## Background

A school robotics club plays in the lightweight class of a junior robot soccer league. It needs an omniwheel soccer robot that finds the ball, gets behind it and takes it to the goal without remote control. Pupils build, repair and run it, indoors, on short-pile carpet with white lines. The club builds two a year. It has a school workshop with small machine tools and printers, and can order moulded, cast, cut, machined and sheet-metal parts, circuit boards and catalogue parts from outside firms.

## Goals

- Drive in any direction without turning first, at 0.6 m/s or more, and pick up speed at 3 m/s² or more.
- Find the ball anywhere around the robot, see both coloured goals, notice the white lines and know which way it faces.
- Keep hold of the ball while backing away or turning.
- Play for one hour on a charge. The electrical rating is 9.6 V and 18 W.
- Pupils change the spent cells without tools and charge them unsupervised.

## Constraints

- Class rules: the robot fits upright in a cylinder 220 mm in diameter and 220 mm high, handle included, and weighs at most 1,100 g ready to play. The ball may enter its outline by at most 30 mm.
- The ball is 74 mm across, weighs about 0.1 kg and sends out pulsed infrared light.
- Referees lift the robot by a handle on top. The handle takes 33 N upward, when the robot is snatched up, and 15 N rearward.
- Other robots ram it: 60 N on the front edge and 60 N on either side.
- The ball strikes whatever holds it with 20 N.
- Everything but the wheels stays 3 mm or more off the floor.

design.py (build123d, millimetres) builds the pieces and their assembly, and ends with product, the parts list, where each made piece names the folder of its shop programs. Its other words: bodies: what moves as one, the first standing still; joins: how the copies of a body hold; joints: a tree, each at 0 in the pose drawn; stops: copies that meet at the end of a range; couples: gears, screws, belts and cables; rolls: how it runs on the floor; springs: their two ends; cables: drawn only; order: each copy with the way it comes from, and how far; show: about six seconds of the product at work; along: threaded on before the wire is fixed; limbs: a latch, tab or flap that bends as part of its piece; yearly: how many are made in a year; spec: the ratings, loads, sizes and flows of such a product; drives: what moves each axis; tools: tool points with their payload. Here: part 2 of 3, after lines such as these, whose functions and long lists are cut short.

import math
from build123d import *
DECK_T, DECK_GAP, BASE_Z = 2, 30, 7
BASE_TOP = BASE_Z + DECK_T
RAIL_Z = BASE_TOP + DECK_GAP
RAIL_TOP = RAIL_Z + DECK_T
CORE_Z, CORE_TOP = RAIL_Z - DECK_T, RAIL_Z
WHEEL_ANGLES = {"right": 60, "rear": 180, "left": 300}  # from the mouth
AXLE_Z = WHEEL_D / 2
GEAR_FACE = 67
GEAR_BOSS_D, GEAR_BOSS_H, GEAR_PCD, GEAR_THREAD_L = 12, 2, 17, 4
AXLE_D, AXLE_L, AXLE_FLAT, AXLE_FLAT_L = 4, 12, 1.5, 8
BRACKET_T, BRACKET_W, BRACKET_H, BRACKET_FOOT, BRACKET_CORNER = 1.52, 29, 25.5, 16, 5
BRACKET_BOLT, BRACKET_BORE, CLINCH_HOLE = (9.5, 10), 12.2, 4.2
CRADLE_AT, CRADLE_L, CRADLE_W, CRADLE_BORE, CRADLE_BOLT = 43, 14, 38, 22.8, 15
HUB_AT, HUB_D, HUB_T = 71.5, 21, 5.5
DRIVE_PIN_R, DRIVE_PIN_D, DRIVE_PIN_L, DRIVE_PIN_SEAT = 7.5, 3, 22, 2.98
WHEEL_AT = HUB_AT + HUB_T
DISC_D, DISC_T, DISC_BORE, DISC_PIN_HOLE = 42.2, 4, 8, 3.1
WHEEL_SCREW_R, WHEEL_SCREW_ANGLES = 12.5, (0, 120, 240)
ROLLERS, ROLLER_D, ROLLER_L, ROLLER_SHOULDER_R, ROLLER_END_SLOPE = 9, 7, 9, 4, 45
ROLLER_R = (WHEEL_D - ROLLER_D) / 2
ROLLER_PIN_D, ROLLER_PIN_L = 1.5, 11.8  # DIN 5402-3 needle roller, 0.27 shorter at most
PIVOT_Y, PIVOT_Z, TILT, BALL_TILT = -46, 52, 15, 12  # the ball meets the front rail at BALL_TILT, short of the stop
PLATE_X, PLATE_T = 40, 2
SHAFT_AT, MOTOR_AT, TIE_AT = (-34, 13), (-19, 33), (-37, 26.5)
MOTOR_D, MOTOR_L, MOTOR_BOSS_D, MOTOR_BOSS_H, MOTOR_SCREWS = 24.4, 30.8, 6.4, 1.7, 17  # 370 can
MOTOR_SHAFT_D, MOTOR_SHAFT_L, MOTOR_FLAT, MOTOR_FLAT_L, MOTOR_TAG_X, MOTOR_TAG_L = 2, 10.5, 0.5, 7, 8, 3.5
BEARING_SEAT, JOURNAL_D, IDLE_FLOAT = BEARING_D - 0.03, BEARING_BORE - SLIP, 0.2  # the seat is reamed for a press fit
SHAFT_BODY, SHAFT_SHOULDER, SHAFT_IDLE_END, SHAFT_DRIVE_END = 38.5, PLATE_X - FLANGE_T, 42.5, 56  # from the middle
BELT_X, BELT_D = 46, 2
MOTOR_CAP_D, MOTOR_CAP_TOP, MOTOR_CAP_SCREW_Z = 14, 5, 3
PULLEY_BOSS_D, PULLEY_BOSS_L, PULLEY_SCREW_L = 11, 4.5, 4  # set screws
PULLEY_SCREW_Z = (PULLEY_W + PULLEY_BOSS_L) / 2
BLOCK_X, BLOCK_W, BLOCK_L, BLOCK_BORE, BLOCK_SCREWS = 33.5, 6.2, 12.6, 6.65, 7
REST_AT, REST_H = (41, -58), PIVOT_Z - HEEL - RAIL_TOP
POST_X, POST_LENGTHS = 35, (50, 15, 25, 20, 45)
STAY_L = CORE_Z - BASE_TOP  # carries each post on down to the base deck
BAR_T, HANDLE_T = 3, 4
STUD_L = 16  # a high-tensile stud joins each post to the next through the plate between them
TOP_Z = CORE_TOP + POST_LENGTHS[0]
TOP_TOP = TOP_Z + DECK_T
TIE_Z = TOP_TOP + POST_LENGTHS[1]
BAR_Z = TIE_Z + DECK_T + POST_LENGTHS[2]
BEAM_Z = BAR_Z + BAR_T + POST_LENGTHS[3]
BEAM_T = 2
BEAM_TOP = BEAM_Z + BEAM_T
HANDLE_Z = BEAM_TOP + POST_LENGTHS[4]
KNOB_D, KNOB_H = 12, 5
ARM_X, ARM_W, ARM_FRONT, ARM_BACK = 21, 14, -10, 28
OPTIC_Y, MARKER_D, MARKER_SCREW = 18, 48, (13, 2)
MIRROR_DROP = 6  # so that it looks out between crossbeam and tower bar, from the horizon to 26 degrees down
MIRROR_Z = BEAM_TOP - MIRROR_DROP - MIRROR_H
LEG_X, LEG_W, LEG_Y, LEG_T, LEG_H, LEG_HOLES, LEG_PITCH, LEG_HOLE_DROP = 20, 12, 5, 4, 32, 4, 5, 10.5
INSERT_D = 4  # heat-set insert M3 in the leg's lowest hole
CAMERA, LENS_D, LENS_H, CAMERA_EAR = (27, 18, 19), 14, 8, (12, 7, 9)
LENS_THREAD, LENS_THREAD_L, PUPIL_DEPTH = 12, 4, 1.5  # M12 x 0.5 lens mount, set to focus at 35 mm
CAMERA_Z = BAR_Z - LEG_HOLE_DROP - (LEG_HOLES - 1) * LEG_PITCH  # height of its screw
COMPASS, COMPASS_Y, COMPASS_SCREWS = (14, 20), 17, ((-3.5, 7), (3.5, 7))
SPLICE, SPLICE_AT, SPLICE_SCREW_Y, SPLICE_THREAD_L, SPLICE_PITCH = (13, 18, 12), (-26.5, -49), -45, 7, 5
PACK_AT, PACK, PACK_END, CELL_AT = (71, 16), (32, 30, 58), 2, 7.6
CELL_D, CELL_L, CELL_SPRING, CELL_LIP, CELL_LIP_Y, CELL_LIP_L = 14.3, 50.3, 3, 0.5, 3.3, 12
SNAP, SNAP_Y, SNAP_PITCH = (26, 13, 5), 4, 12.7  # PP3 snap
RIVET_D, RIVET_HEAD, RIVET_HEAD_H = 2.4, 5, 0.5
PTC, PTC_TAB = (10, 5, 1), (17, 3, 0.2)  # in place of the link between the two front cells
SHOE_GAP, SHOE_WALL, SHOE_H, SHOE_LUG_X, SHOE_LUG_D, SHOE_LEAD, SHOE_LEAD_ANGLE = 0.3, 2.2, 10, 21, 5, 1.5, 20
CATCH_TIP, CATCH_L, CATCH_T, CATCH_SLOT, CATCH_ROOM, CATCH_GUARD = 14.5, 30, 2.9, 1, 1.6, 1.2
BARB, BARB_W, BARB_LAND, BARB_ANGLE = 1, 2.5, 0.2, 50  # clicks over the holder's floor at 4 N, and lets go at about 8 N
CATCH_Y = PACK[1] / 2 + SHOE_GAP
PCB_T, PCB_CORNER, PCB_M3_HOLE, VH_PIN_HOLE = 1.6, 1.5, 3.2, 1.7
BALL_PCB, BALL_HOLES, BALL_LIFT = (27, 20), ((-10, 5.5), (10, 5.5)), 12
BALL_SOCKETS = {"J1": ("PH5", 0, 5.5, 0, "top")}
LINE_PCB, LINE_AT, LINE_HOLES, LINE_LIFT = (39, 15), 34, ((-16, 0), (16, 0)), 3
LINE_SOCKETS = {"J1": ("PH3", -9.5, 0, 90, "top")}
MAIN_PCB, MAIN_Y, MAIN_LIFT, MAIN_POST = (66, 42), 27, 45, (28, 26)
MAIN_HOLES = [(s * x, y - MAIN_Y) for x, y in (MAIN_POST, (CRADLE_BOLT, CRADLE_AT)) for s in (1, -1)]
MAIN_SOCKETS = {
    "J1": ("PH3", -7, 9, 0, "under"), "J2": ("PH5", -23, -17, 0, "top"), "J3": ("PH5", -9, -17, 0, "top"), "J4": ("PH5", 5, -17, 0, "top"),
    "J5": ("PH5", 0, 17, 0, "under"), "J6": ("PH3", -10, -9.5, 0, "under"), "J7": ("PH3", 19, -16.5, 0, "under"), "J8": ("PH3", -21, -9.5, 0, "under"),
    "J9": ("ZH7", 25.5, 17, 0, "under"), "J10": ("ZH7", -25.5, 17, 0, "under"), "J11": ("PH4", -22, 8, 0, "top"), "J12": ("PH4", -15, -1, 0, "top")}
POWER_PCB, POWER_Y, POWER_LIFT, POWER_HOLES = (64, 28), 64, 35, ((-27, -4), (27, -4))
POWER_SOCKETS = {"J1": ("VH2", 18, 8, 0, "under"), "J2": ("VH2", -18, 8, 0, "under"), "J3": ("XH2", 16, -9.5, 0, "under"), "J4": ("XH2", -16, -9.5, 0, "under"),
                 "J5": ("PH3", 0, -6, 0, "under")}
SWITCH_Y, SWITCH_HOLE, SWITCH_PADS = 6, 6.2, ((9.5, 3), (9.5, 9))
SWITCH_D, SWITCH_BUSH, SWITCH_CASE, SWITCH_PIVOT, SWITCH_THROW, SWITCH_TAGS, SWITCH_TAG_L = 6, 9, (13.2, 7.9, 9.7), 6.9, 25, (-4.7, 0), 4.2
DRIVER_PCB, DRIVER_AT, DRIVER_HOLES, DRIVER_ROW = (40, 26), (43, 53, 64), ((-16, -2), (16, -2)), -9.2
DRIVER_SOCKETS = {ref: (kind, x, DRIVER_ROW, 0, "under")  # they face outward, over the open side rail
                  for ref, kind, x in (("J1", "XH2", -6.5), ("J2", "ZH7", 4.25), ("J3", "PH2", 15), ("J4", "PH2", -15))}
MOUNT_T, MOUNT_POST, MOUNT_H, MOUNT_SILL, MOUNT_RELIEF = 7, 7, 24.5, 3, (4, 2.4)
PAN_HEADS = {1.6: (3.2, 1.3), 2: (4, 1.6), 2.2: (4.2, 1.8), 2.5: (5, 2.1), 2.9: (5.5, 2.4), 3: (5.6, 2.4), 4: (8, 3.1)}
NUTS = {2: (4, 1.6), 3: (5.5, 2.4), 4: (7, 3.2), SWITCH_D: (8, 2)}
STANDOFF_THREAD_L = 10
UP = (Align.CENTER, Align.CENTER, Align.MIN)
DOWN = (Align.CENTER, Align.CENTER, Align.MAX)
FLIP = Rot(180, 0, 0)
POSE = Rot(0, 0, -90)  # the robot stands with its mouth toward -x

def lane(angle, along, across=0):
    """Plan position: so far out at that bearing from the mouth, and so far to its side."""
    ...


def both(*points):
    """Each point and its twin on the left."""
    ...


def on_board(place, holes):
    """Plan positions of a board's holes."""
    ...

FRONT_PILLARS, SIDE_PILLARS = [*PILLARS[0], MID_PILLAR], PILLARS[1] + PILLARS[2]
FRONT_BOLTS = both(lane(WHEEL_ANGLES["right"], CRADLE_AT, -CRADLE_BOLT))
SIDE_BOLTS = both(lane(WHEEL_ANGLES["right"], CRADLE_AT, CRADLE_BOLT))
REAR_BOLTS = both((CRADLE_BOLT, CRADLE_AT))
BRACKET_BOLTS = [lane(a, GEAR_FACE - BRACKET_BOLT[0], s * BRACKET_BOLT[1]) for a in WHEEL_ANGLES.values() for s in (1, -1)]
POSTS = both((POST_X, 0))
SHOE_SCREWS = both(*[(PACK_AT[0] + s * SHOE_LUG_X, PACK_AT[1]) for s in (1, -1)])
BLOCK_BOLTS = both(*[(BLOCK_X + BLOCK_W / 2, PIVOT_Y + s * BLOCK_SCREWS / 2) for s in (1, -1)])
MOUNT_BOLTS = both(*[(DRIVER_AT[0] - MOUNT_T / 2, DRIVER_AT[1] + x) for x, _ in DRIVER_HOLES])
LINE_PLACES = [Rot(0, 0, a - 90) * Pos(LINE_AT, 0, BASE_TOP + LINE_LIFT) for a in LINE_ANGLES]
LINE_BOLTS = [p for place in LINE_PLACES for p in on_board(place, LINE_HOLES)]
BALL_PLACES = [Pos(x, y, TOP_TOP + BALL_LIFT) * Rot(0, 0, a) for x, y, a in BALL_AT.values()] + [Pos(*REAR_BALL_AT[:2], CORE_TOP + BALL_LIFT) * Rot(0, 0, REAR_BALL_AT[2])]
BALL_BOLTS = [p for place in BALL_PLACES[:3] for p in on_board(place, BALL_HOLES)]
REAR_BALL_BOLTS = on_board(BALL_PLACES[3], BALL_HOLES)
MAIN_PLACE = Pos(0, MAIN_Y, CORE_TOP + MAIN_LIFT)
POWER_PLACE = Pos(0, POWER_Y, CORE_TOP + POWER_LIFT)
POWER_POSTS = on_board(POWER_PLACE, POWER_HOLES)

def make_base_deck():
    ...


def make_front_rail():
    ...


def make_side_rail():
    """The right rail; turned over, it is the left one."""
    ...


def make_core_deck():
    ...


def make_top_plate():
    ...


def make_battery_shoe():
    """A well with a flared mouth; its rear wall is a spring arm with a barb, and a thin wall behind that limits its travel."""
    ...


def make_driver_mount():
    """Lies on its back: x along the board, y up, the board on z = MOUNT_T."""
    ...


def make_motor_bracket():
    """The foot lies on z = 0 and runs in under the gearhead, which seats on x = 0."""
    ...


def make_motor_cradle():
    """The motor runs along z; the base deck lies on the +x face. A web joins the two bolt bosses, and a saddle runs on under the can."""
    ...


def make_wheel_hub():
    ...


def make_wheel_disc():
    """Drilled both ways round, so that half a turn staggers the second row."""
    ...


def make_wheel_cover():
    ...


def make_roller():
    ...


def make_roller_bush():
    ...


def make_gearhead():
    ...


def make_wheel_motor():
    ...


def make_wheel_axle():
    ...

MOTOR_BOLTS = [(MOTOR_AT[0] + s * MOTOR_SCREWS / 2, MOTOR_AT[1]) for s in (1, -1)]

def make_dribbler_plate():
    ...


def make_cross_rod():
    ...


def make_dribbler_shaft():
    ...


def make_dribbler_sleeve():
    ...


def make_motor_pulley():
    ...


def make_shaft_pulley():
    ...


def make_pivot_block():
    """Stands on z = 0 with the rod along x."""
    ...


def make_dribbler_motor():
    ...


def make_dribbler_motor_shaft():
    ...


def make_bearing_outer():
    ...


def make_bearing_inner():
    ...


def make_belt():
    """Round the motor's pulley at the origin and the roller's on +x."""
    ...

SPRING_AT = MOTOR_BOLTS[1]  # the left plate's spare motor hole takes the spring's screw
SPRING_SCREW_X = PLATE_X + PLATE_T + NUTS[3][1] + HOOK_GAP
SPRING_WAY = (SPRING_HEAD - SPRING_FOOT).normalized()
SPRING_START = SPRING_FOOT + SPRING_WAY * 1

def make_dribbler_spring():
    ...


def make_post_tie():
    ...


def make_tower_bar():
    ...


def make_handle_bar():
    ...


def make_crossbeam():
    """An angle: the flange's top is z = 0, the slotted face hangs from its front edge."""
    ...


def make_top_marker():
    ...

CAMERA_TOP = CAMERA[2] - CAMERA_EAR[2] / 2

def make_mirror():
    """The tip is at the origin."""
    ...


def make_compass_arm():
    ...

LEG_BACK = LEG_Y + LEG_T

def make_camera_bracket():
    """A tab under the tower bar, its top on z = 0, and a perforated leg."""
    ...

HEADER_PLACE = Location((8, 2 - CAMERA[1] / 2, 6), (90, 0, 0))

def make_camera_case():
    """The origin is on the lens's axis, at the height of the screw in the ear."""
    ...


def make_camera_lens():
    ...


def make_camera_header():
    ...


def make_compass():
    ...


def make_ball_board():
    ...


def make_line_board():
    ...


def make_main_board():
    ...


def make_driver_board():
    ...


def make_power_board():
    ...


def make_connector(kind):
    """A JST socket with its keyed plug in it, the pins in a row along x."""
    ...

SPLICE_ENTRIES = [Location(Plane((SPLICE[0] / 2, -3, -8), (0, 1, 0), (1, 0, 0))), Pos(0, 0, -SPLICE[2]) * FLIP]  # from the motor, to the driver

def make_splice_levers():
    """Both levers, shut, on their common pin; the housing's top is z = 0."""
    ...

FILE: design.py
def make_splice():
    levers = make_splice_levers()
    with BuildPart() as splice:
        Box(*SPLICE, align=DOWN)
        chamfer(splice.edges().filter_by(Axis.Y).group_by(Axis.Z)[0], 1)
        add(levers, mode=Mode.SUBTRACT)
        with Locations((0, SPLICE_SCREW_Y - SPLICE_AT[1])):
            Hole(3 / 2, SPLICE_THREAD_L)
        with Locations(*SPLICE_ENTRIES), GridLocations(SPLICE_PITCH, 0, 2, 1):
            Hole(1.5, 2)
    return splice.part


def make_switch_body():
    with BuildPart() as body:
        Box(*SWITCH_CASE, align=DOWN)
        Cylinder(SWITCH_D / 2, SWITCH_BUSH, align=UP)
        with Locations((0, 0, SWITCH_BUSH)):
            Hole(2.2, 4.5)
        with Locations(*[(x, 0, -SWITCH_CASE[2]) for x in SWITCH_TAGS]):
            Box(0.8, 2, SWITCH_TAG_L, align=DOWN)
    return body.part


def make_switch_lever():
    with BuildPart() as lever:
        Sphere(2.16)
        Cone(1, 1.5, 11, align=UP)
        with Locations((0, 0, 11)):
            Sphere(1.5)
    return lever.part


CELL_PLACES = [Pos(sx * CELL_AT, sy * CELL_AT, PACK[2] / 2) * (Rot() if sx == sy else FLIP) * Pos(0, 0, PACK_END + CELL_SPRING - PACK[2] / 2) for sy in (-1, 1) for sx in (-1, 1)]


RIVETS = both((CELL_AT, -CELL_AT, PACK[2]))


def snap_studs():
    with BuildPart(mode=Mode.PRIVATE) as studs:
        with GridLocations(SNAP_PITCH, 0, 2, 1):
            Cone(2.4, 2.9, 3, align=UP)
    return studs.part


def make_cell_holder():
    bay, long = CELL_D + 0.5, PACK[2] - 2 * PACK_END
    with BuildPart() as holder:
        Box(*PACK, align=UP)
        fillet(holder.edges().filter_by(Axis.Z), 2)
        with BuildSketch(Plane.XY.offset(PACK_END)):
            with GridLocations(2 * CELL_AT, 4 * CELL_AT, 2, 2):
                SlotCenterToCenter(2 * CELL_AT, bay, rotation=90)
            with GridLocations(0, PACK[1], 1, 2):
                Rectangle(PACK[0], 7)
        extrude(amount=long, mode=Mode.SUBTRACT)
        with BuildSketch(Plane.XY.offset(PACK[2] / 2)):  # lips that the cells snap past
            with GridLocations(PACK[0], 2 * (CELL_AT + CELL_LIP_Y), 2, 2):
                Circle(PACK[0] / 2 - CELL_AT - CELL_D / 2 + CELL_LIP)
            with GridLocations(0, 2 * (CELL_AT + CELL_LIP_Y), 1, 2):
                Circle(CELL_AT - CELL_D / 2 + CELL_LIP)
            Rectangle(*PACK[:2], mode=Mode.INTERSECT)
        extrude(amount=CELL_LIP_L / 2, both=True)
        with Locations((0, SNAP_Y, PACK[2])):
            add(snap_studs())
        with Locations(*RIVETS):
            Hole(RIVET_D / 2, PACK_END)
    return holder.part


def make_cell_contacts():
    """A conical spring under each cell's minus end and a rivet at its plus end; those of the front cells come through the top."""
    rivet = PACK[2] - 2 * PACK_END - CELL_SPRING - CELL_L
    with BuildPart() as contacts:
        with Locations(*CELL_PLACES):
            with Locations((0, 0, -CELL_SPRING)):
                Cone(4, 2, CELL_SPRING + 0.2, align=UP)
                Cone(3.4, 1.4, CELL_SPRING + 0.2, align=UP, mode=Mode.SUBTRACT)
            with Locations((0, 0, CELL_L)):
                Cylinder(2.5, rivet, align=UP)
        with Locations(*RIVETS):
            Cylinder(RIVET_HEAD / 2, RIVET_HEAD_H, align=UP)
            Cylinder(RIVET_D / 2, PACK_END, align=DOWN)
            with Locations((0, 0, -PACK_END)):
                Cylinder(4, 0.3, align=DOWN)
    return contacts.part


def make_pack_fuse():
    with BuildPart() as fuse:
        Box(*PTC, align=UP)
        with Locations((0, 0, RIVET_HEAD_H)):
            Box(*PTC_TAB, align=UP)
    return fuse.part


def make_pack_snap():
    with BuildPart() as snap:
        with BuildSketch():
            SlotOverall(*SNAP[:2])
        extrude(amount=SNAP[2])
        fillet(snap.edges().group_by(Axis.Z)[-1], 2)
        add(snap_studs(), mode=Mode.SUBTRACT)
    return snap.part


def make_cell():
    with BuildPart() as cell:
        Cylinder(CELL_D / 2, CELL_L - 1.2, align=UP)
        chamfer(cell.edges().filter_by(GeomType.CIRCLE), 0.4)
        Cylinder(2.55, CELL_L, align=UP)
    return cell.part


# ---------------------------------------------------------------- standard parts

def make_screw(d, length, tapping=False):
    """Pan head with a cross recess."""
    across, high = PAN_HEADS[d]
    with BuildPart() as screw:
        Cylinder(across / 2, high, align=UP)
        chamfer(screw.edges().group_by(Axis.Z)[-1], 0.42 * high)
        Cylinder(d / 2, length, align=DOWN)
        chamfer(screw.edges().group_by(Axis.Z)[0], (0.4 if tapping else 0.12) * d)
        with Locations((0, 0, high)), PolarLocations(0, 2, 0, 180):
            Box(0.5 * across, 0.13 * across, 0.6 * high, align=DOWN, mode=Mode.SUBTRACT)
    return screw.part


def make_button_screw(length):
    """ISO 7380, M3."""
    with BuildPart() as screw:
        Cylinder(5.7 / 2, 1.65, align=UP)
        chamfer(screw.edges().group_by(Axis.Z)[-1], 1.2)
        Cylinder(3 / 2, length, align=DOWN)
        chamfer(screw.edges().group_by(Axis.Z)[0], 0.36)
        with BuildSketch(Plane.XY.offset(1.65)):
            RegularPolygon(1, 6, major_radius=False)
        extrude(amount=-1.1, mode=Mode.SUBTRACT)
    return screw.part


def make_cap_screw(length):
    """ISO 4762, M3."""
    with BuildPart() as screw:
        Cylinder(5.5 / 2, 3, align=UP)
        chamfer(screw.edges().group_by(Axis.Z)[-1], 0.3)
        Cylinder(3 / 2, length, align=DOWN)
        chamfer(screw.edges().group_by(Axis.Z)[0], 0.36)
        with BuildSketch(Plane.XY.offset(3)):
            RegularPolygon(1.25, 6, major_radius=False)
        extrude(amount=-1.6, mode=Mode.SUBTRACT)
    return screw.part


def make_set_screw(d, length):
    with BuildPart() as screw:
        Cylinder(d / 2, length, align=DOWN)
        chamfer(screw.edges().group_by(Axis.Z)[0], 0.12 * d)
        with BuildSketch():
            RegularPolygon(d / 4, 6, major_radius=False)
        extrude(amount=-1.2, mode=Mode.SUBTRACT)
    return screw.part


def make_thumb_screw():
    with BuildPart() as screw:
        Cylinder(KNOB_D / 2, KNOB_H, align=UP)
        chamfer(screw.edges().group_by(Axis.Z)[-1], 0.6)
        with PolarLocations(KNOB_D / 2 + 0.15, 20, 9):
            Cylinder(0.45, KNOB_H, align=UP, mode=Mode.SUBTRACT)  # flutes
        Cylinder(4 / 2, 10, align=DOWN)
    return screw.part


def make_nut(d):
    with BuildPart() as nut:
        with BuildSketch():
            RegularPolygon(NUTS[d][0] / 2, 6, major_radius=False)
        extrude(amount=NUTS[d][1])
        Hole(d / 2)
    return nut.part


def make_lock_nut():
    """ISO 10511, M3."""
    with BuildPart() as nut:
        add(make_nut(3))
        with Locations((0, 0, NUTS[3][1])):
            Cone(2.6, 2.2, 1.6, align=UP)
        Hole(3 / 2)
    return nut.part


def make_clinch_nut():
    with BuildPart() as nut:
        Cylinder(6.3 / 2, 1.5, align=UP)
        Cylinder(CLINCH_HOLE / 2, 0.9, align=DOWN)
        Hole(3 / 2)
    return nut.part


def thread_depth(length):
    return min(STANDOFF_THREAD_L, length / 2)


def make_standoff(d, length):
    with BuildPart() as standoff:
        with BuildSketch():
            RegularPolygon(NUTS[d][0] / 2, 6, major_radius=False)
        extrude(amount=length)
        with Locations(FLIP, (0, 0, length)):
            Hole(d / 2, thread_depth(length))
    return standoff.part


def make_spacer(d, length):
    with BuildPart() as spacer:
        Cylinder(d, length, align=UP)
        Hole(d / 2 + 0.1)
    return spacer.part


def make_stud():
    """M4, threaded from end to end."""
    with BuildPart() as stud:
        Cylinder(4 / 2, STUD_L)
        chamfer(stud.edges().filter_by(GeomType.CIRCLE), 0.48)
    return stud.part


def make_insert():
    with BuildPart() as insert:
        Cylinder(INSERT_D / 2, LEG_T, align=DOWN)
        Hole(3 / 2)
    return insert.part


def make_pin(d, length):
    with BuildPart() as pin:
        Cylinder(d / 2, length, align=UP)
        chamfer(pin.edges().filter_by(GeomType.CIRCLE), 0.1 * d)
    return pin.part


# ---------------------------------------------------------------- places

def over(points, z):
    return [Pos(x, y, z) for x, y in points]


def under(points, z):
    return [Pos(x, y, z) * FLIP for x, y in points]


def on_axles(*places):
    """The same places on each drive: z runs out along its axle, x points at the floor."""
    return [Rot(0, 0, a - 90) * Location((0, 0, AXLE_Z), (0, 90, 0)) * p for a in WHEEL_ANGLES.values() for p in places]


def on_dribbler(at, x, outward=1):
    """A place on the dribbler's plates, with z along the robot's x or against it."""
    return Location(Plane.YZ) * Pos(PIVOT_Y + at[0], PIVOT_Z + at[1], x) * (Rot() if outward > 0 else FLIP)


def socket_place(board, socket):
    _, x, y, turn, side = socket
    return board * Pos(x, y, PCB_T if side == "top" else 0) * Rot(0, 0, turn) * (Rot() if side == "top" else FLIP)


PLATE_OUT = PLATE_X + PLATE_T
GEAR_PLACES = on_axles(Pos(0, 0, GEAR_FACE))
STAGGER = Rot(0, 0, 180)
ROWS = [Pos(0, 0, WHEEL_AT + 3 * DISC_T) * STAGGER, Pos(0, 0, WHEEL_AT + DISC_T)]  # outer, inner
ROLLER_PLACES = on_axles(*[row * Rot(0, 0, 360 / ROLLERS * k) * Pos(ROLLER_R, 0, 0) * Rot(90, 0, 0) for row in ROWS for k in range(ROLLERS)])
BACK, FACE = Pos(0, 0, -DISC_T), FLIP * Pos(0, 0, -DISC_T)  # the two halves of a row
PACK_PLACES = over(both(PACK_AT), BASE_TOP)
SNAP_PLACES = [p * Pos(0, SNAP_Y, PACK[2]) for p in PACK_PLACES]
DRIVER_PLACES = [Location(Plane((s * (DRIVER_AT[0] + PCB_T), *DRIVER_AT[1:]), (0, -s, 0), (-s, 0, 0))) for s in (1, -1)]
MOUNT_PLACES = [Location(Plane((s * (DRIVER_AT[0] - MOUNT_T), DRIVER_AT[1], RAIL_TOP), (0, s, 0), (s, 0, 0))) for s in (1, -1)]
SWITCH_PLACE = POWER_PLACE * Pos(0, SWITCH_Y, 0)
LEVER_PLACE = SWITCH_PLACE * Pos(0, 0, SWITCH_PIVOT) * Rot(0, -SWITCH_THROW / 2, 0)
CAMERA_PLACE = Pos(0, OPTIC_Y, CAMERA_Z)
CAMERA_SCREW_PLACE = Location((LEG_X, LEG_BACK, CAMERA_Z), (-90, 0, 0))
STUD_HEIGHTS = (CORE_Z + DECK_T / 2, TOP_Z + DECK_T / 2, TIE_Z + DECK_T / 2, BAR_Z + BAR_T / 2, BEAM_Z + BEAM_T / 2)
COMPASS_PLACE = Pos(-ARM_X, COMPASS_Y, BAR_Z)
COMPASS_BOLTS = on_board(COMPASS_PLACE, COMPASS_SCREWS)
PULLEY_SCREW_PLACES = [on_dribbler(at, x) * Location((-tip - PULLEY_SCREW_L, 0, 0), (0, -90, 0))
                       for at, x, tip in ((SHAFT_AT, BELT_X + PULLEY_SCREW_Z, JOURNAL_D / 2), (MOTOR_AT, BELT_X + MOTOR_CAP_SCREW_Z, MOTOR_FLAT))]
BELT_TURN = math.degrees(math.atan2(SHAFT_AT[1] - MOTOR_AT[1], SHAFT_AT[0] - MOTOR_AT[0]))
BOARDS = {**{f"Ball board-{k + 1}": (p, BALL_SOCKETS) for k, p in enumerate(BALL_PLACES)},
          **{f"Line board-{k + 1}": (p, LINE_SOCKETS) for k, p in enumerate(LINE_PLACES)},
          **{f"Driver board-{k + 1}": (p, DRIVER_SOCKETS) for k, p in enumerate(DRIVER_PLACES)},
          "Main board-1": (MAIN_PLACE, MAIN_SOCKETS), "Power board-1": (POWER_PLACE, POWER_SOCKETS)}
SOCKETS = {(name, ref): (socket[0], socket_place(place, socket)) for name, (place, sockets) in BOARDS.items() for ref, socket in sockets.items()}
CAMERA_SOCKET = CAMERA_PLACE * Pos(5, 4, -CAMERA_EAR[2] / 2) * FLIP
COMPASS_SOCKET = COMPASS_PLACE * Pos(0, 0, PCB_T)


def sockets(kind):
    return [place for k, place in SOCKETS.values() if k == kind]


def copies(shape, places):
    return [place * shape for place in places]


if __name__ == "__main__":
    m3x8, m2x6, m2x8, tapping22 = make_screw(3, 8), make_screw(2, 6), make_screw(2, 8), make_screw(2.2, 6.5, True)
    m3_nut, m2_nut, ph4 = make_nut(3), make_nut(2), make_connector("PH4")
    assembly = Compound(children=[
        Pos(0, 0, BASE_Z) * make_base_deck(),  # Base deck-1
        Pos(0, 0, RAIL_Z) * make_front_rail(),  # Front rail-1
        *copies(make_side_rail(), [Pos(0, 0, RAIL_Z), Pos(0, 0, RAIL_TOP) * Rot(0, 180, 0)]),  # Side rail
        Pos(0, 0, CORE_Z) * make_core_deck(),  # Core deck-1
        *copies(make_standoff(3, DECK_GAP), over(FRONT_PILLARS + SIDE_PILLARS, BASE_TOP)),  # Deck pillar
        *copies(m3x8, under(FRONT_PILLARS + SIDE_PILLARS, BASE_Z)),  # Base screw
        *copies(m3x8, over(FRONT_PILLARS + SIDE_PILLARS, RAIL_TOP)),  # Rail screw
        *copies(make_cap_screw(40), under(FRONT_BOLTS + REAR_BOLTS + SIDE_BOLTS, BASE_Z)),  # Cradle bolt
        *copies(m3_nut, over(SIDE_BOLTS, RAIL_TOP)),  # Cradle nut

        *copies(make_motor_bracket(), [Rot(0, 0, a - 90) * Pos(GEAR_FACE, 0, BASE_TOP) for a in WHEEL_ANGLES.values()]),  # Motor bracket
        *copies(make_clinch_nut(), over(BRACKET_BOLTS, BASE_TOP + BRACKET_T)),  # Clinch nut
        *copies(make_screw(3, 6), under(BRACKET_BOLTS, BASE_Z)),  # Bracket screw
        *copies(make_motor_cradle(), on_axles(Pos(0, 0, CRADLE_AT))),  # Motor cradle
        *copies(make_gearhead(), GEAR_PLACES),  # Gearhead
        *copies(make_wheel_motor(), GEAR_PLACES),  # Wheel motor
        *copies(make_wheel_axle(), GEAR_PLACES),  # Wheel axle
        *copies(make_screw(2.5, 5), on_axles(*[Pos(0, s * GEAR_PCD / 2, GEAR_FACE + BRACKET_T) for s in (1, -1)])),  # Gearhead screw
        *copies(make_wheel_hub(), on_axles(Pos(0, 0, HUB_AT))),  # Wheel hub
        *copies(make_set_screw(3, 8), on_axles(Location((-AXLE_FLAT - 8, 0, HUB_AT + HUB_T / 2), (0, -90, 0)))),  # Hub set screw
        *copies(make_pin(DRIVE_PIN_D, DRIVE_PIN_L), on_axles(Pos(DRIVE_PIN_R, 0, HUB_AT))),  # Drive pin
        *copies(make_wheel_cover(), on_axles(ROWS[0] * FACE)),  # Wheel cover
        *copies(make_wheel_disc(), on_axles(ROWS[0] * BACK, ROWS[1] * FACE, ROWS[1] * BACK)),  # Wheel disc
        *copies(make_roller(), ROLLER_PLACES),  # Roller
        *copies(make_roller_bush(), ROLLER_PLACES),  # Roller bush
        *copies(make_pin(ROLLER_PIN_D, ROLLER_PIN_L), [p * Pos(0, 0, -ROLLER_PIN_L / 2) for p in ROLLER_PLACES]),  # Roller pin
        *copies(make_screw(1.6, 4 * DISC_T), on_axles(*[STAGGER * Rot(0, 0, a) * Pos(WHEEL_SCREW_R, 0, WHEEL_AT) * FLIP for a in WHEEL_SCREW_ANGLES])),  # Wheel screw
        *copies(make_button_screw(10), on_axles(Pos(0, 0, WHEEL_AT + 4 * DISC_T))),  # Centre screw

        *copies(make_dribbler_plate(), [on_dribbler((0, 0), x) for x in (PLATE_X, -PLATE_OUT)]),  # Dribbler plate
        *copies(make_cross_rod(), [on_dribbler(at, 0) for at in ((0, 0), TIE_AT)]),  # Cross rod
        *copies(m3x8, [on_dribbler(at, s * PLATE_OUT, s) for s in (1, -1) for at in ((0, 0), TIE_AT)]),  # Rod screw
        on_dribbler(SPRING_AT, -SPRING_SCREW_X, -1) * make_screw(3, 10),  # Spring screw-1
        *copies(m3_nut, [on_dribbler(SPRING_AT, -PLATE_OUT, -1), on_dribbler(SPRING_AT, -PLATE_X)]),  # Spring nut
        Location(Plane(SPRING_START, z_dir=SPRING_WAY)) * make_dribbler_spring(),  # Dribbler spring-1
        *copies(make_bearing_outer(), [on_dribbler(SHAFT_AT, s * SHAFT_SHOULDER, s) for s in (1, -1)]),  # Bearing outer ring
        *copies(make_bearing_inner(), [on_dribbler(SHAFT_AT, s * SHAFT_SHOULDER, s) for s in (1, -1)]),  # Bearing inner ring
        on_dribbler(SHAFT_AT, 0) * make_dribbler_shaft(),  # Dribbler shaft-1
        on_dribbler(SHAFT_AT, 0) * make_dribbler_sleeve(),  # Dribbler sleeve-1
        on_dribbler(MOTOR_AT, PLATE_X) * make_dribbler_motor(),  # Dribbler motor-1
        on_dribbler(MOTOR_AT, PLATE_X) * make_dribbler_motor_shaft(),  # Dribbler motor shaft-1
        *copies(make_button_screw(5), [on_dribbler(at, PLATE_OUT) for at in MOTOR_BOLTS]),  # Motor screw
        on_dribbler(MOTOR_AT, BELT_X) * make_motor_pulley(),  # Motor pulley-1
        on_dribbler(SHAFT_AT, BELT_X) * make_shaft_pulley(),  # Shaft pulley-1
        *copies(make_set_screw(2, PULLEY_SCREW_L), PULLEY_SCREW_PLACES),  # Pulley set screw
        on_dribbler(MOTOR_AT, BELT_X) * Rot(0, 0, BELT_TURN) * make_belt(),  # Belt-1
        *copies(make_pivot_block(), [Pos(s * BLOCK_X, PIVOT_Y, CORE_TOP) * Rot(0, 0, 90 - 90 * s) for s in (1, -1)]),  # Pivot block
        *copies(make_screw(2.2, 9.5, True), under(BLOCK_BOLTS, CORE_Z)),  # Block screw
        *copies(make_standoff(3, REST_H), over(both(REST_AT), RAIL_TOP)),  # Dribbler rest
        *copies(m3x8, under(both(REST_AT), CORE_Z)),  # Rest screw

        *copies(make_standoff(3, POST_LENGTHS[0]), over(FRONT_BOLTS, CORE_TOP)),  # Top plate pillar
        *copies(make_standoff(4, POST_LENGTHS[0]), over(POSTS, CORE_TOP)),  # Core post
        *copies(make_standoff(4, STAY_L), over(POSTS, BASE_TOP)),  # Post stay
        *copies(make_stud(), [place for z in STUD_HEIGHTS for place in over(POSTS, z)]),  # Post stud
        *copies(make_screw(4, 8), under(POSTS, BASE_Z)),  # Stay screw
        *copies(m3x8, under(both(MAIN_POST) + POWER_POSTS, CORE_Z)),  # Core screw
        Pos(0, 0, TOP_Z) * make_top_plate(),  # Top plate-1
        *copies(m3x8, over(FRONT_BOLTS, TOP_TOP)),  # Top plate screw
        *copies(make_standoff(4, POST_LENGTHS[1]), over(POSTS, TOP_TOP)),  # Post foot
        Pos(0, 0, TIE_Z) * make_post_tie(),  # Post tie-1
        *copies(make_standoff(4, POST_LENGTHS[2]), over(POSTS, TIE_Z + DECK_T)),  # Lower post
        Pos(0, 0, BAR_Z) * make_tower_bar(),  # Tower bar-1
        *copies(make_standoff(4, POST_LENGTHS[3]), over(POSTS, BAR_Z + BAR_T)),  # Beam post
        Pos(0, 0, BEAM_TOP) * make_crossbeam(),  # Crossbeam-1
        *copies(make_standoff(4, POST_LENGTHS[4]), over(POSTS, BEAM_TOP)),  # Handle post
        Pos(0, 0, HANDLE_Z) * make_handle_bar(),  # Handle bar-1
        *copies(make_thumb_screw(), over(POSTS, HANDLE_Z + HANDLE_T)),  # Thumb screw
        Pos(0, OPTIC_Y, BEAM_TOP) * make_top_marker(),  # Top marker-1
        *copies(m2x6, over(both(MARKER_SCREW), BEAM_TOP + DECK_T)),  # Marker screw
        *copies(m2_nut, under(both(MARKER_SCREW), BEAM_Z)),  # Marker nut
        Pos(0, OPTIC_Y, MIRROR_Z) * make_mirror(),  # Mirror-1
        Pos(0, OPTIC_Y, BEAM_TOP - MIRROR_DROP) * make_spacer(3, MIRROR_DROP),  # Mirror spacer-1
        Pos(0, OPTIC_Y, BEAM_TOP + DECK_T) * make_screw(3, 12),  # Mirror screw-1
        Pos(ARM_X, 0, BAR_Z) * make_camera_bracket(),  # Camera bracket-1
        Pos(-ARM_X, 0, BAR_Z - BAR_T) * make_compass_arm(),  # Compass arm-1
        *copies(make_screw(3, 12), over(both((ARM_X, 0)), BAR_Z + BAR_T)),  # Arm screw
        *copies(make_lock_nut(), under(both((ARM_X, 0)), BAR_Z - BAR_T)),  # Arm nut
        CAMERA_PLACE * make_camera_case(),  # Camera case-1
        CAMERA_PLACE * Pos(0, 0, CAMERA_TOP) * make_camera_lens(),  # Camera lens-1
        CAMERA_PLACE * HEADER_PLACE * make_camera_header(),  # Camera header-1
        CAMERA_SOCKET * ph4,  # Camera connector-1
        CAMERA_SCREW_PLACE * make_insert(),  # Camera insert-1
        CAMERA_SCREW_PLACE * Pos(0, 0, CAMERA_EAR[1]) * make_screw(3, 12),  # Camera screw-1
        COMPASS_PLACE * make_compass(),  # Compass-1
        COMPASS_SOCKET * ph4,  # Compass connector-1
        *copies(m2x8, over(COMPASS_BOLTS, BAR_Z + PCB_T)),  # Compass screw
        *copies(m2_nut, under(COMPASS_BOLTS, BAR_Z - BAR_T)),  # Compass nut

        *copies(make_ball_board(), BALL_PLACES),  # Ball board
        *copies(make_standoff(2, BALL_LIFT), over(BALL_BOLTS, TOP_TOP) + over(REAR_BALL_BOLTS, CORE_TOP)),  # Sensor pillar

        *copies(m2x6, under(BALL_BOLTS, TOP_Z) + under(REAR_BALL_BOLTS, CORE_Z)),  # Sensor pillar screw
        *copies(m2x6, [p * Pos(*h, PCB_T) for p in BALL_PLACES for h in BALL_HOLES]),  # Ball board screw
        *copies(make_line_board(), LINE_PLACES),  # Line board
        *copies(make_spacer(2, LINE_LIFT), over(LINE_BOLTS, BASE_TOP)),  # Line spacer
        *copies(make_screw(2, 10), under(LINE_BOLTS, BASE_Z)),  # Line screw
        *copies(m2_nut, over(LINE_BOLTS, BASE_TOP + LINE_LIFT + PCB_T)),  # Line nut
        MAIN_PLACE * make_main_board(),  # Main board-1
        *copies(make_standoff(3, MAIN_LIFT), over(both(MAIN_POST) + REAR_BOLTS, CORE_TOP)),  # Main pillar
        POWER_PLACE * make_power_board(),  # Power board-1
        *copies(make_standoff(3, POWER_LIFT), over(POWER_POSTS, CORE_TOP)),  # Power pillar
        *copies(m3x8, [MAIN_PLACE * Pos(*h, PCB_T) for h in MAIN_HOLES] + [POWER_PLACE * Pos(*h, PCB_T) for h in POWER_HOLES]),  # Board screw
        SWITCH_PLACE * make_switch_body(),  # Main switch-1
        LEVER_PLACE * make_switch_lever(),  # Switch lever-1
        SWITCH_PLACE * Pos(0, 0, PCB_T) * make_nut(SWITCH_D),  # Switch nut-1
        *copies(make_driver_board(), DRIVER_PLACES),  # Driver board
        *copies(make_driver_mount(), MOUNT_PLACES),  # Driver mount
        *copies(make_screw(2.9, 13, True), under(MOUNT_BOLTS, CORE_Z)),  # Mount screw
        *copies(tapping22, [p * Pos(*h) * FLIP for p in DRIVER_PLACES for h in DRIVER_HOLES]),  # Driver screw
        *copies(make_connector("PH2"), sockets("PH2")),  # Connector PH2
        *copies(make_connector("PH3"), sockets("PH3")),  # Connector PH3
        *copies(ph4, sockets("PH4")),  # Connector PH4
        *copies(make_connector("PH5"), sockets("PH5")),  # Connector PH5
        *copies(make_connector("ZH7"), sockets("ZH7")),  # Connector ZH7
        *copies(make_connector("XH2"), sockets("XH2")),  # Connector XH2
        *copies(make_connector("VH2"), sockets("VH2")),  # Connector VH2
        Pos(*SPLICE_AT, TOP_Z) * make_splice(),  # Lever connector-1
        Pos(*SPLICE_AT, TOP_Z) * make_splice_levers(),  # Connector levers-1
        Pos(SPLICE_AT[0], SPLICE_SCREW_Y, TOP_TOP) * m3x8,  # Connector screw-1

        *copies(make_battery_shoe(), PACK_PLACES),  # Battery shoe
        *copies(tapping22, under(SHOE_SCREWS, BASE_Z)),  # Shoe screw
        *copies(make_cell_holder(), PACK_PLACES),  # Cell holder
        *copies(make_cell_contacts(), PACK_PLACES),  # Cell contacts
        *copies(make_pack_fuse(), [p * Pos(0, -CELL_AT, PACK[2]) for p in PACK_PLACES]),  # Pack fuse
        *copies(make_pack_snap(), SNAP_PLACES),  # Pack snap
        *copies(make_cell(), [p * c for p in PACK_PLACES for c in CELL_PLACES]),  # Cell
    ])
    assembly.location = POSE


# ---------------------------------------------------------------- product

def named(piece, *numbers):
    return [f"{piece}-{n}" for n in numbers]


def span(piece, last, first=1):
    return named(piece, *range(first, last + 1))


def xyz(vector):
    """A point or direction as the robot stands."""
    return [round(v, 4) + 0 for v in (POSE * Pos(Vector(vector))).position]


def axis_of(place):
    return place.z_axis.direction


def made(name, material, finish, **more):
    return {name: {"folder": name.lower().replace(" ", "_"), "material": material, "finish": finish, **more}}


def bought(what, *names, **more):
    return {name: {"bought": what, **more} for name in names}


def thread(d, start, end, male=False):
    return {"male": male, "d": d, "pitch": {2: 0.4, 2.5: 0.45, 3: 0.5, 4: 0.7, SWITCH_D: 0.75, LENS_THREAD: 0.5}[d], "from": list(start), "to": list(end)}


def standoff(name, d, length, material, finish):
    depth = thread_depth(length)
    grams = (0.866 * NUTS[d][0] ** 2 * length - 0.785 * d * d * 2 * depth) * {"nylon": 0.00115, "aluminium": 0.0027}[material]
    return bought(f"hexagon standoff M{d} x {length}, female-female, {NUTS[d][0]} across flats, {material}", name, material=material, finish=finish, grams=round(grams, 2),
                  threads=[thread(d, (0, 0, 0), (0, 0, depth)), thread(d, (0, 0, length), (0, 0, length - depth))])


def nylon_screws(d, length, grams, *names):
    return bought(f"nylon pan head screw M{d} x {length}", *names, material="nylon", finish=WHITE, grams=grams, threads=[thread(d, (0, 0, 0), (0, 0, -length), True)])


def alloy_screws(d, length, grams, *names):
    return bought(f"anodised aluminium pan head screw M{d} x {length}", *names, material="aluminium 7075-T6", finish="aluminium", grams=grams,
                  threads=[thread(d, (0, 0, 0), (0, 0, -length), True)])


WHITE, BLACK, CREAM, BLACK_COAT, CREAM_COAT = "#f4f4f6 plastic", "#151515 plastic", "#ece8cf plastic", "black paint", "#ece8cf paint"
GEAR_MOTOR = "planetary gear motor 22 mm, 12 V, 400 rpm, 0.07 N m"
DRIBBLER_MOTOR = "small brushed DC motor 370, 12 V, 9500 rpm, shaft with a flat"
BEARING = "flanged ball bearing MF63ZZ, 3 x 6 x 2.5"
HOLDER = "battery holder 4 x AA, 2 x 2 upright, 4.8 V, with snap lead"
CAMERA_UNIT = "smart camera module 5 V 0.7 W, M12 lens, serial port"
COMPASS_UNIT = "three-axis compass module 5 V, I2C"
SWITCH = "toggle switch M6, on-off, SPST, 6 A 28 V DC"
SPLICE_UNIT = "lever wire connector, 2 poles, in line, 10 A"

PIECES = {
    **made("Base deck", "acetal (POM)", WHITE), **made("Front rail", "acetal (POM)", WHITE), **made("Side rail", "acetal (POM)", WHITE),
    **made("Core deck", "acetal (POM)", BLACK), **made("Top plate", "acetal (POM)", WHITE), **made("Post tie", "acetal (POM)", WHITE),
    **made("Top marker", "acetal (POM)", WHITE), **made("Tower bar", "ABS", CREAM), **made("Handle bar", "acetal (POM)", CREAM), **made("Compass arm", "PETG", CREAM),
    **made("Crossbeam", "PETG", CREAM), **made("Camera bracket", "PETG", CREAM), **made("Mirror", "aluminium 6061-T6", "polished aluminium"),
    **made("Motor bracket", "aluminium 5052-H32", "aluminium"), **made("Motor cradle", "PETG", BLACK), **made("Wheel hub", "aluminium 6061-T6", "aluminium"),
    **made("Wheel disc", "acetal (POM)", BLACK), **made("Wheel cover", "acetal (POM)", BLACK), **made("Roller", "TPU", "#cfd09a plastic"),
    **made("Roller bush", "brass C360", "brass"),
    **made("Dribbler plate", "phenolic laminate", "#a8602a plastic"), **made("Cross rod", "aluminium 6061-T6", "aluminium"),
    **made("Dribbler shaft", "aluminium 7075-T6", "aluminium"), **made("Dribbler sleeve", "silicone", "#c8903c rubber"),
    **made("Motor pulley", "acetal (POM)", "#f1efe0 plastic"), **made("Shaft pulley", "acetal (POM)", "#f1efe0 plastic"),
    **made("Pivot block", "PETG", BLACK), **made("Dribbler spring", "stainless steel 304", "stainless steel"),
    **made("Battery shoe", "PETG", "#3a3a3a plastic"), **made("Driver mount", "PETG", BLACK),
    **made("Ball board", "FR4", "#f2f2ea plastic"), **made("Line board", "FR4", BLACK), **made("Main board", "FR4", "#d8322c plastic"),
    **made("Power board", "FR4", BLACK), **made("Driver board", "FR4", "#3f7040 plastic"),

    **bought(GEAR_MOTOR, "Gearhead", material="steel and zinc", finish="steel", grams=27.2,
             threads=[thread(2.5, (*lane(a, GEAR_PCD / 2), 0), (*lane(a, GEAR_PCD / 2), -GEAR_THREAD_L)) for a in (0, 90, 180, 270)]),
    **bought(GEAR_MOTOR, "Wheel motor", material="zinc steel", finish="black paint", grams=48),
    **bought(GEAR_MOTOR, "Wheel axle", material="steel C45", finish="steel", grams=2),
    **bought(DRIBBLER_MOTOR, "Dribbler motor", material="steel", finish="zinc steel", grams=48,
             threads=[thread(3, (s * MOTOR_SCREWS / 2, 0, 0), (s * MOTOR_SCREWS / 2, 0, -4)) for s in (1, -1)]),
    **bought(DRIBBLER_MOTOR, "Dribbler motor shaft", material="steel", finish="steel", grams=0.3),
    **bought(BEARING, "Bearing outer ring", material="bearing steel 100Cr6", finish="steel", grams=0.25),
    **bought(BEARING, "Bearing inner ring", material="bearing steel 100Cr6", finish="steel", grams=0.08),
    **bought("round drive belt 2 mm, endless, 78 long", "Belt", material="rubber NBR", finish="black rubber", grams=0.3, flexible=True),
    **bought(HOLDER, "Cell holder", material="black plastic", finish="black plastic", grams=9),
    **bought(HOLDER, "Cell contacts", material="spring steel, nickel plated", finish="nickel", grams=1.5, flexible=True),
    **bought(HOLDER, "Pack snap", material="black plastic", finish="black plastic", grams=2),
    **bought("resettable fuse, PTC strap, 4 A hold, 8 A trip, 12 V", "Pack fuse", material="nickel, sleeved", finish="black plastic", grams=0.3),
    **bought("CELL AA", "Cell", material="NiMH, rechargeable, 1.2 V 2000 mAh", finish="white plastic", grams=26),
    **bought(CAMERA_UNIT, "Camera case", material="ABS", finish="black plastic", grams=9,
             threads=[thread(LENS_THREAD, (0, 0, CAMERA_TOP), (0, 0, CAMERA_TOP - LENS_THREAD_L - 2))]),
    **bought(CAMERA_UNIT, "Camera lens", material="glass", finish="black plastic", grams=3,
             threads=[thread(LENS_THREAD, (0, 0, 0), (0, 0, -LENS_THREAD_L), True)]),
    **bought(CAMERA_UNIT, "Camera header", material="brass", finish="brass", grams=0.6),
    **bought(CAMERA_UNIT, "Camera connector", material="PA66", finish=WHITE, grams=0.4),
    **bought(COMPASS_UNIT, "Compass", material="FR4", finish="#14204a plastic", grams=1.2),
    **bought(COMPASS_UNIT, "Compass connector", material="PA66", finish=BLACK, grams=0.4),
    **bought(SWITCH, "Main switch", material="brass", finish="nickel plated", grams=3, threads=[thread(SWITCH_D, (0, 0, 0), (0, 0, SWITCH_BUSH), True)]),
    **bought("thin panel nut M6x0.75, hexagon 8, 2 thick, brass", "Switch nut", material="brass", finish="nickel plated", grams=0.4, threads=[thread(SWITCH_D, (0, 0, 0), (0, 0, NUTS[SWITCH_D][1]))]),
    **bought(SWITCH, "Switch lever", material="brass", finish="chrome", grams=0.9),
    **bought(SPLICE_UNIT, "Lever connector", material="PA66", finish="#f1efe0 plastic", grams=3,
             threads=[thread(3, (0, SPLICE_SCREW_Y - SPLICE_AT[1], 0), (0, SPLICE_SCREW_Y - SPLICE_AT[1], -SPLICE_THREAD_L))]),
    **bought(SPLICE_UNIT, "Connector levers", material="PA66", finish="#f0a020 plastic", grams=0.2),
    **{f"Connector {kind}": {"bought": f"JST {kind[:2]} socket with plug, {kind[2]} ways, {amps} A", "material": "tinned brass in PA66", "finish": "#f6f4e8 plastic", "grams": grams}
       for kind, amps, grams in (("ZH7", 1, 0.3), ("PH2", 2, 0.2), ("PH3", 2, 0.3), ("PH4", 2, 0.4), ("PH5", 2, 0.5), ("XH2", 3, 0.5), ("VH2", 10, 1.4))},

    **standoff("Deck pillar", 3, DECK_GAP, "nylon", BLACK), **standoff("Dribbler rest", 3, REST_H, "aluminium", "aluminium"),
    **standoff("Top plate pillar", 3, POST_LENGTHS[0], "aluminium", "aluminium"), **standoff("Post foot", 4, POST_LENGTHS[1], "aluminium", "aluminium"),
    **standoff("Core post", 4, POST_LENGTHS[0], "aluminium", "aluminium"),
    **standoff("Lower post", 4, POST_LENGTHS[2], "aluminium", BLACK_COAT), **standoff("Handle post", 4, POST_LENGTHS[4], "aluminium", BLACK_COAT),
    **standoff("Post stay", 4, STAY_L, "aluminium", BLACK_COAT), **standoff("Sensor pillar", 2, BALL_LIFT, "nylon", WHITE),
    **standoff("Main pillar", 3, MAIN_LIFT, "nylon", BLACK), **standoff("Power pillar", 3, POWER_LIFT, "nylon", BLACK),
    **bought("thumb screw M4 x 10, white plastic head 12 x 5", "Thumb screw", material="steel", finish=WHITE, grams=1.7, threads=[thread(4, (0, 0, 0), (0, 0, -10), True)]),
    **nylon_screws(3, 12, 0.14, "Mirror screw"), **nylon_screws(3, 8, 0.1, "Connector screw", "Core screw", "Board screw"),
    **nylon_screws(2, 6, 0.04, "Sensor pillar screw", "Ball board screw"), **nylon_screws(2, 8, 0.05, "Compass screw"), **nylon_screws(2, 10, 0.05, "Line screw"),
    **bought("nylon hexagon nut M2, 4 across flats", "Line nut", "Compass nut", material="nylon", finish=WHITE, grams=0.02, threads=[thread(2, (0, 0, 0), (0, 0, NUTS[2][1]))]),
    **standoff("Beam post", 4, POST_LENGTHS[3], "aluminium", CREAM_COAT),
    **bought("threaded stud M4 x 16, DIN 976, class 10.9", "Post stud", material="alloy steel 42CrMo4, class 10.9", finish="blackened steel", grams=1.2,
             threads=[thread(4, (0, 0, STUD_L / 2), (0, 0, -STUD_L / 2), True)]),
    **bought("needle roller 1.5 x 11.8, DIN 5402-3, hardened and ground", "Roller pin", material="bearing steel 100Cr6", finish="steel", grams=0.16),
    **bought("round spacer M3 x 6, bore 3.2, outside 6, nylon", "Mirror spacer", material="nylon", finish=BLACK, grams=0.14),
    **bought("round spacer M2 x 3, bore 2.2, outside 4, nylon", "Line spacer", material="nylon", finish=WHITE, grams=0.03),
    **alloy_screws(3, 8, 0.29, "Base screw", "Rail screw", "Rod screw", "Rest screw", "Top plate screw"), **alloy_screws(4, 8, 0.63, "Stay screw"),
    **alloy_screws(3, 6, 0.25, "Bracket screw"), **bought("ISO7045 M3x10", "Spring screw"), **bought("ISO7045 M3x12", "Arm screw", "Camera screw"), **bought("INSERT M3x4", "Camera insert"),
    **bought("ISO4762 M3x40", "Cradle bolt"), **bought("ISO7045 M2.5x5", "Gearhead screw"),
    **bought("ISO7045 M2x6", "Marker screw"), **bought("ISO7045 M1.6x16", "Wheel screw", finish="blackened steel"),
    **bought("ISO7380 M3x10", "Centre screw", finish="zinc steel"), **bought("ISO7380 M3x5", "Motor screw", finish="zinc steel"),
    **bought("ISO4026 M3x8", "Hub set screw"), **bought("ISO4026 M2x4", "Pulley set screw"),
    **bought("TAPPING 2.2x6.5", "Driver screw", "Shoe screw"), **bought("TAPPING 2.2x9.5", "Block screw"), **bought("TAPPING 2.9x13", "Mount screw"),
    **bought("ISO4032 M3", "Cradle nut", "Spring nut"), **bought("ISO10511 M3", "Arm nut"), **bought("ISO4032 M2", "Marker nut"), **bought("CLINCH M3", "Clinch nut"),
    **bought("ISO2338 3x22", "Drive pin"),
}

SIDES = list(WHEEL_ANGLES)
PER_WHEEL = 2 * ROLLERS


def nth(piece, k, each):
    """The copies of a piece that belong to the k-th of several like units."""
    return span(piece, (k + 1) * each, k * each + 1)


def connectors(board):
    """The connector copies that are soldered to a board, with their places."""
    counts, found = {}, {}
    for (name, _), (kind, place) in SOCKETS.items():
        counts[kind] = counts.get(kind, 0) + 1
        if name == board:
            found[f"Connector {kind}-{counts[kind]}"] = place
    return found


def hinge(name, on, moves, place, **more):
    return {"name": name, "type": "hinge", "on": on, "moves": moves, "at": xyz(place.position), "axis": xyz(axis_of(place)), **more}


BODIES = {
    "frame": ["Base deck-1"],
    **{f"{side} wheel": [*(f"{piece}-{k + 1}" for piece in ("Wheel axle", "Wheel hub", "Hub set screw", "Drive pin", "Wheel cover", "Centre screw")),
                         *nth("Wheel disc", k, 3), *nth("Wheel screw", k, 3), *nth("Roller pin", k, PER_WHEEL)] for k, side in enumerate(SIDES)},
    **{f"roller {n + 1}": [f"Roller-{n + 1}", f"Roller bush-{n + 1}"] for n in range(len(ROLLER_PLACES))},
    "dribbler": [*span("Dribbler plate", 2), *span("Cross rod", 2), *span("Rod screw", 4), "Spring screw-1", *span("Spring nut", 2),
                 *span("Bearing outer ring", 2), "Dribbler motor-1", *span("Motor screw", 2), "Belt-1"],
    "dribbler rotor": ["Dribbler motor shaft-1", "Motor pulley-1", "Pulley set screw-2"],
    "dribbler roller": ["Dribbler shaft-1", "Dribbler sleeve-1", *span("Bearing inner ring", 2), "Shaft pulley-1", "Pulley set screw-1"],
    "switch lever": ["Switch lever-1"],
    **{f"{side} pack": [*(f"{piece}-{k + 1}" for piece in ("Cell holder", "Cell contacts", "Pack fuse", "Pack snap")), *nth("Cell", k, 4)] for k, side in enumerate(("right", "left"))},
}

CATCH_SWING = 2.8
LIMBS = [{"name": f"{side} catch", "of": f"Battery shoe-{k + 1}",
          "box": [[CATCH_TIP - CATCH_L + CATCH_SLOT, CATCH_Y - 2 * BARB, -1], [CATCH_TIP + CATCH_SLOT / 2, CATCH_Y + CATCH_T + CATCH_ROOM / 2, SHOE_H + 1]],
          "at": xyz((place * Pos(CATCH_TIP - CATCH_L + CATCH_SLOT, CATCH_Y + CATCH_T / 2, SHOE_H / 2)).position), "axis": [0, 0, 1], "range": [0, CATCH_SWING]}
         for k, (side, place) in enumerate(zip(("right", "left"), PACK_PLACES))]

JOINTS = [
    *[hinge(f"{side} wheel", "frame", f"{side} wheel", place) for side, place in zip(SIDES, on_axles(Pos(0, 0, WHEEL_AT + 2 * DISC_T)))],
    {"name": "dribbler tilt", "type": "hinge", "on": "frame", "moves": "dribbler", "at": xyz((0, PIVOT_Y, PIVOT_Z)), "axis": xyz((-1, 0, 0)), "range": [0, TILT]},
    hinge("dribbler motor", "dribbler", "dribbler rotor", on_dribbler(MOTOR_AT, PLATE_X)),
    hinge("dribbler roller", "dribbler", "dribbler roller", on_dribbler(SHAFT_AT, 0)),
    hinge("main switch", "frame", "switch lever", LEVER_PLACE * Rot(-90, 0, 0), range=[0, SWITCH_THROW], holds_by=["Switch lever-1", "Main switch-1"]),
    *[{"name": f"{side} pack", "type": "slide", "on": "frame", "moves": f"{side} pack", "at": xyz(place.position), "axis": [0, 0, 1], "range": [0, 35], "comes_out": True,
       "after": {f"{side} catch": CATCH_SWING}, "holds_by": "hand"} for side, place in zip(("right", "left"), PACK_PLACES)],  # latched when home, and lifted by hand once past the catch
    *[hinge(f"roller {n + 1}", f"{SIDES[n // PER_WHEEL]} wheel", f"roller {n + 1}", place) for n, place in enumerate(ROLLER_PLACES)],
]

# Set screws, and metal screws in metal threads, get a drop of threadlocker that a key still undoes; it is not listed as a join
JOINS = [
    *[[f"Clinch nut-{n + 1}", f"Motor bracket-{n // 2 + 1}", "press"] for n in range(len(BRACKET_BOLTS))],
    *[[f"Drive pin-{n}", f"Wheel hub-{n}", "press"] for n in (1, 2, 3)],
    *[[f"Bearing outer ring-{n}", f"Dribbler plate-{n}", "press"] for n in (1, 2)],
    *[[f"Bearing inner ring-{n}", "Dribbler shaft-1", "glue"] for n in (1, 2)],  # bearing retainer of a grade that can be drawn off
    ["Dribbler sleeve-1", "Dribbler shaft-1", "press"],  # stretched on
    *[[f"Roller-{n + 1}", f"Roller bush-{n + 1}", "press"] for n in range(len(ROLLER_PLACES))],
    ["Camera insert-1", "Camera bracket-1", "press"],  # sunk in hot
    *[[f"Pack fuse-{n}", f"Cell contacts-{n}", "solder"] for n in (1, 2)],
    *[[f"Cell-{n + 1}", f"Cell holder-{n // 4 + 1}", "snap"] for n in range(8)],
    *[[connector, board, "solder"] for board in BOARDS for connector in connectors(board)],
]


# ---------------------------------------------------------------- order of assembly

ABOVE, BELOW, RIGHT, LEFT, FRONT, REAR = (0, 0, 1), (0, 0, -1), (1, 0, 0), (-1, 0, 0), (0, -1, 0), (0, 1, 0)


def put(what, way=None, travel=15):
    step = {"put": [what] if isinstance(what, str) else list(what)}
    return {**step, "from": xyz(way), "travel": travel} if way is not None else step


def group(name, *steps):
    return {"group": name, "steps": list(steps)}


def board_group(board):
    return group(board.lower(), put(board), *[put(name, axis_of(place), 6) for name, place in connectors(board).items()])


def drive_steps(k):
    """Builds one wheel on its hub, which centres the discs, and one drive unit, and bolts it to the base."""
    n, side, out = k + 1, SIDES[k], GEAR_PLACES[k].z_axis.direction
    rollers = list(range(k * PER_WHEEL + 1, (k + 1) * PER_WHEEL + 1))
    rows = [[f"@pinned roller {r}" for r in row] for row in (rollers[:ROLLERS], rollers[ROLLERS:])]
    discs = nth("Wheel disc", k, 3)
    return [
        *[group(f"pinned roller {r}", put(f"Roller bush-{r}"), *[put(f"{piece}-{r}", axis_of(ROLLER_PLACES[r - 1]), 12) for piece in ("Roller", "Roller pin")]) for r in rollers],
        group(f"{side} omni wheel", put(f"Wheel hub-{n}"), put(f"Drive pin-{n}", out, 24), put(discs[2], out, 18), *[put(r, out, 8) for r in rows[1]],
              put(discs[1], out, 18), put(discs[0], out, 18), *[put(r, out, 8) for r in rows[0]], put(f"Wheel cover-{n}", out, 8),
              put(f"Centre screw-{n}", out), put(nth("Wheel screw", k, 3), -out, 18)),
        group(f"{side} drive", put(f"Motor bracket-{n}"), put(nth("Clinch nut", k, 2), ABOVE, 5), put([f"Gearhead-{n}", f"Wheel motor-{n}", f"Wheel axle-{n}"], -out, 30),
              put(nth("Gearhead screw", k, 2), out), put(f"Motor cradle-{n}", -out, 42), put(f"@{side} omni wheel", out), put(f"Hub set screw-{n}", ABOVE)),
        put(f"@{side} drive", ABOVE, 40), put(nth("Bracket screw", k, 2), BELOW),
    ]


def pack_steps(k, side):
    return [group(f"{side} cells", put([f"Cell holder-{k + 1}", f"Cell contacts-{k + 1}", f"Pack snap-{k + 1}"]), put(f"Pack fuse-{k + 1}", ABOVE, 5),
                  put(nth("Cell", k, 4)[:2], FRONT, 18), put(nth("Cell", k, 4)[2:], REAR, 18)), put(f"@{side} cells", ABOVE, 40)]


def storey(k, post):
    return [put(nth("Post stud", k, 2), ABOVE), put(span(post, 2), ABOVE)]


ORDER = [
    put("Base deck-1"),
    put(span("Line screw", 6), BELOW), put(span("Line spacer", 6), ABOVE), *[board_group(f"Line board-{n}") for n in (1, 2, 3)],
    *[put(f"@line board-{n}", ABOVE) for n in (1, 2, 3)], put(span("Line nut", 6), ABOVE),
    put(span("Battery shoe", 2), ABOVE), put(span("Shoe screw", 4), BELOW),
    put(span("Deck pillar", 7), ABOVE), put(span("Base screw", 7), BELOW),
    *[step for k in range(3) for step in drive_steps(k)],

    group("roller", put("Dribbler shaft-1"), put("Dribbler sleeve-1", LEFT, 85)),
    group("spring post", put("Spring screw-1"), put("Spring nut-1", RIGHT)),
    group("idle side", put("Dribbler plate-2"), put(["Bearing outer ring-2", "Bearing inner ring-2"], RIGHT, 5), put("@spring post", LEFT), put("Spring nut-2", RIGHT)),
    group("dribbler unit", put("Dribbler plate-1"), put(["Bearing outer ring-1", "Bearing inner ring-1"], LEFT, 5),
          put(["Dribbler motor-1", "Dribbler motor shaft-1"], LEFT), put(span("Motor screw", 2), RIGHT), put(span("Cross rod", 2), LEFT), put(span("Rod screw", 2), RIGHT),
          put("Pivot block-1", LEFT, 85), put("Pivot block-2", LEFT), put("@roller", LEFT, 22), put("@idle side", LEFT), put(named("Rod screw", 3, 4), LEFT),
          put("Motor pulley-1", RIGHT), put("Shaft pulley-1", RIGHT), put(span("Pulley set screw", 2), FRONT, 8),
          {"put": ["Belt-1"], "in_place": "wound"}),  # an endless ring, stretched over the pulleys' rims
    group("upper deck", put("Core deck-1"), put(["Front rail-1", *span("Side rail", 2)], ABOVE), put(span("Dribbler rest", 2), ABOVE), put(span("Rest screw", 2), BELOW),
          put(span("Driver mount", 2), ABOVE), put(span("Mount screw", 4), BELOW),
          put([*span("Core post", 2), *span("Main pillar", 2), *span("Power pillar", 2), *named("Sensor pillar", 7, 8)], ABOVE),
          put(nth("Post stud", 0, 2), BELOW), put([*span("Post stay", 2), *span("Core screw", 4), *named("Sensor pillar screw", 7, 8)], BELOW), put("@dribbler unit", ABOVE, 55), put(span("Block screw", 4), BELOW)),
    put("@upper deck", ABOVE, 35), put(span("Rail screw", 7), ABOVE), put(span("Stay screw", 2), BELOW),
    put(span("Cradle bolt", 6), BELOW, 45), put(span("Cradle nut", 2), ABOVE),
    put([*span("Top plate pillar", 2), *named("Main pillar", 3, 4)], ABOVE),
    put("Dribbler spring-1", LEFT),  # hooked into the rail, then stretched up to its screw

    board_group("Ball board-4"), put("@ball board-4", ABOVE, 45), put(named("Ball board screw", 7, 8), ABOVE),
    *[step for n, out in ((1, RIGHT), (2, LEFT)) for step in (board_group(f"Driver board-{n}"), put(f"@driver board-{n}", out), put(nth("Driver screw", n - 1, 2), out))],
    board_group("Power board-1"), group("power panel", put("@power board-1"),
          {"put": ["Main switch-1", "Switch lever-1"], "path": [xyz((0, 0, -SWITCH_BUSH - 0.3)), xyz(axis_of(LEVER_PLACE) * -15)]},
          {"put": ["Switch nut-1"], "path": [xyz((0, 0, SWITCH_BUSH - 1)), xyz(axis_of(LEVER_PLACE) * 15)]}), put("@power panel", ABOVE, 25),
    board_group("Main board-1"), put("@main board-1", ABOVE), put(span("Board screw", 6), ABOVE),

    group("sensor deck", put("Top plate-1"), put(span("Sensor pillar", 6), ABOVE), put(span("Sensor pillar screw", 6), BELOW),
          put(["Lever connector-1", "Connector levers-1"], BELOW), put("Connector screw-1", ABOVE)),
    put("@sensor deck", ABOVE, 20), put(span("Top plate screw", 2), ABOVE), *storey(1, "Post foot"),
    *[step for n in (1, 2, 3) for step in (board_group(f"Ball board-{n}"), put(f"@ball board-{n}", ABOVE))], put(span("Ball board screw", 6), ABOVE),
    put("Post tie-1", ABOVE), *storey(2, "Lower post"),
    group("camera leg", put("Camera bracket-1"), put("Camera insert-1", REAR, 8)),
    group("tower", put("Tower bar-1"), put("@camera leg", BELOW), put("Compass arm-1", BELOW), put(span("Arm screw", 2), ABOVE), put(span("Arm nut", 2), BELOW),
          put(["Compass-1", "Compass connector-1"], ABOVE), put(span("Compass screw", 2), ABOVE), put(span("Compass nut", 2), BELOW),
          put(["Camera case-1", "Camera lens-1", "Camera header-1", "Camera connector-1"], REAR, 30), put("Camera screw-1", REAR)),
    put("@tower", ABOVE, 42), *storey(3, "Beam post"),
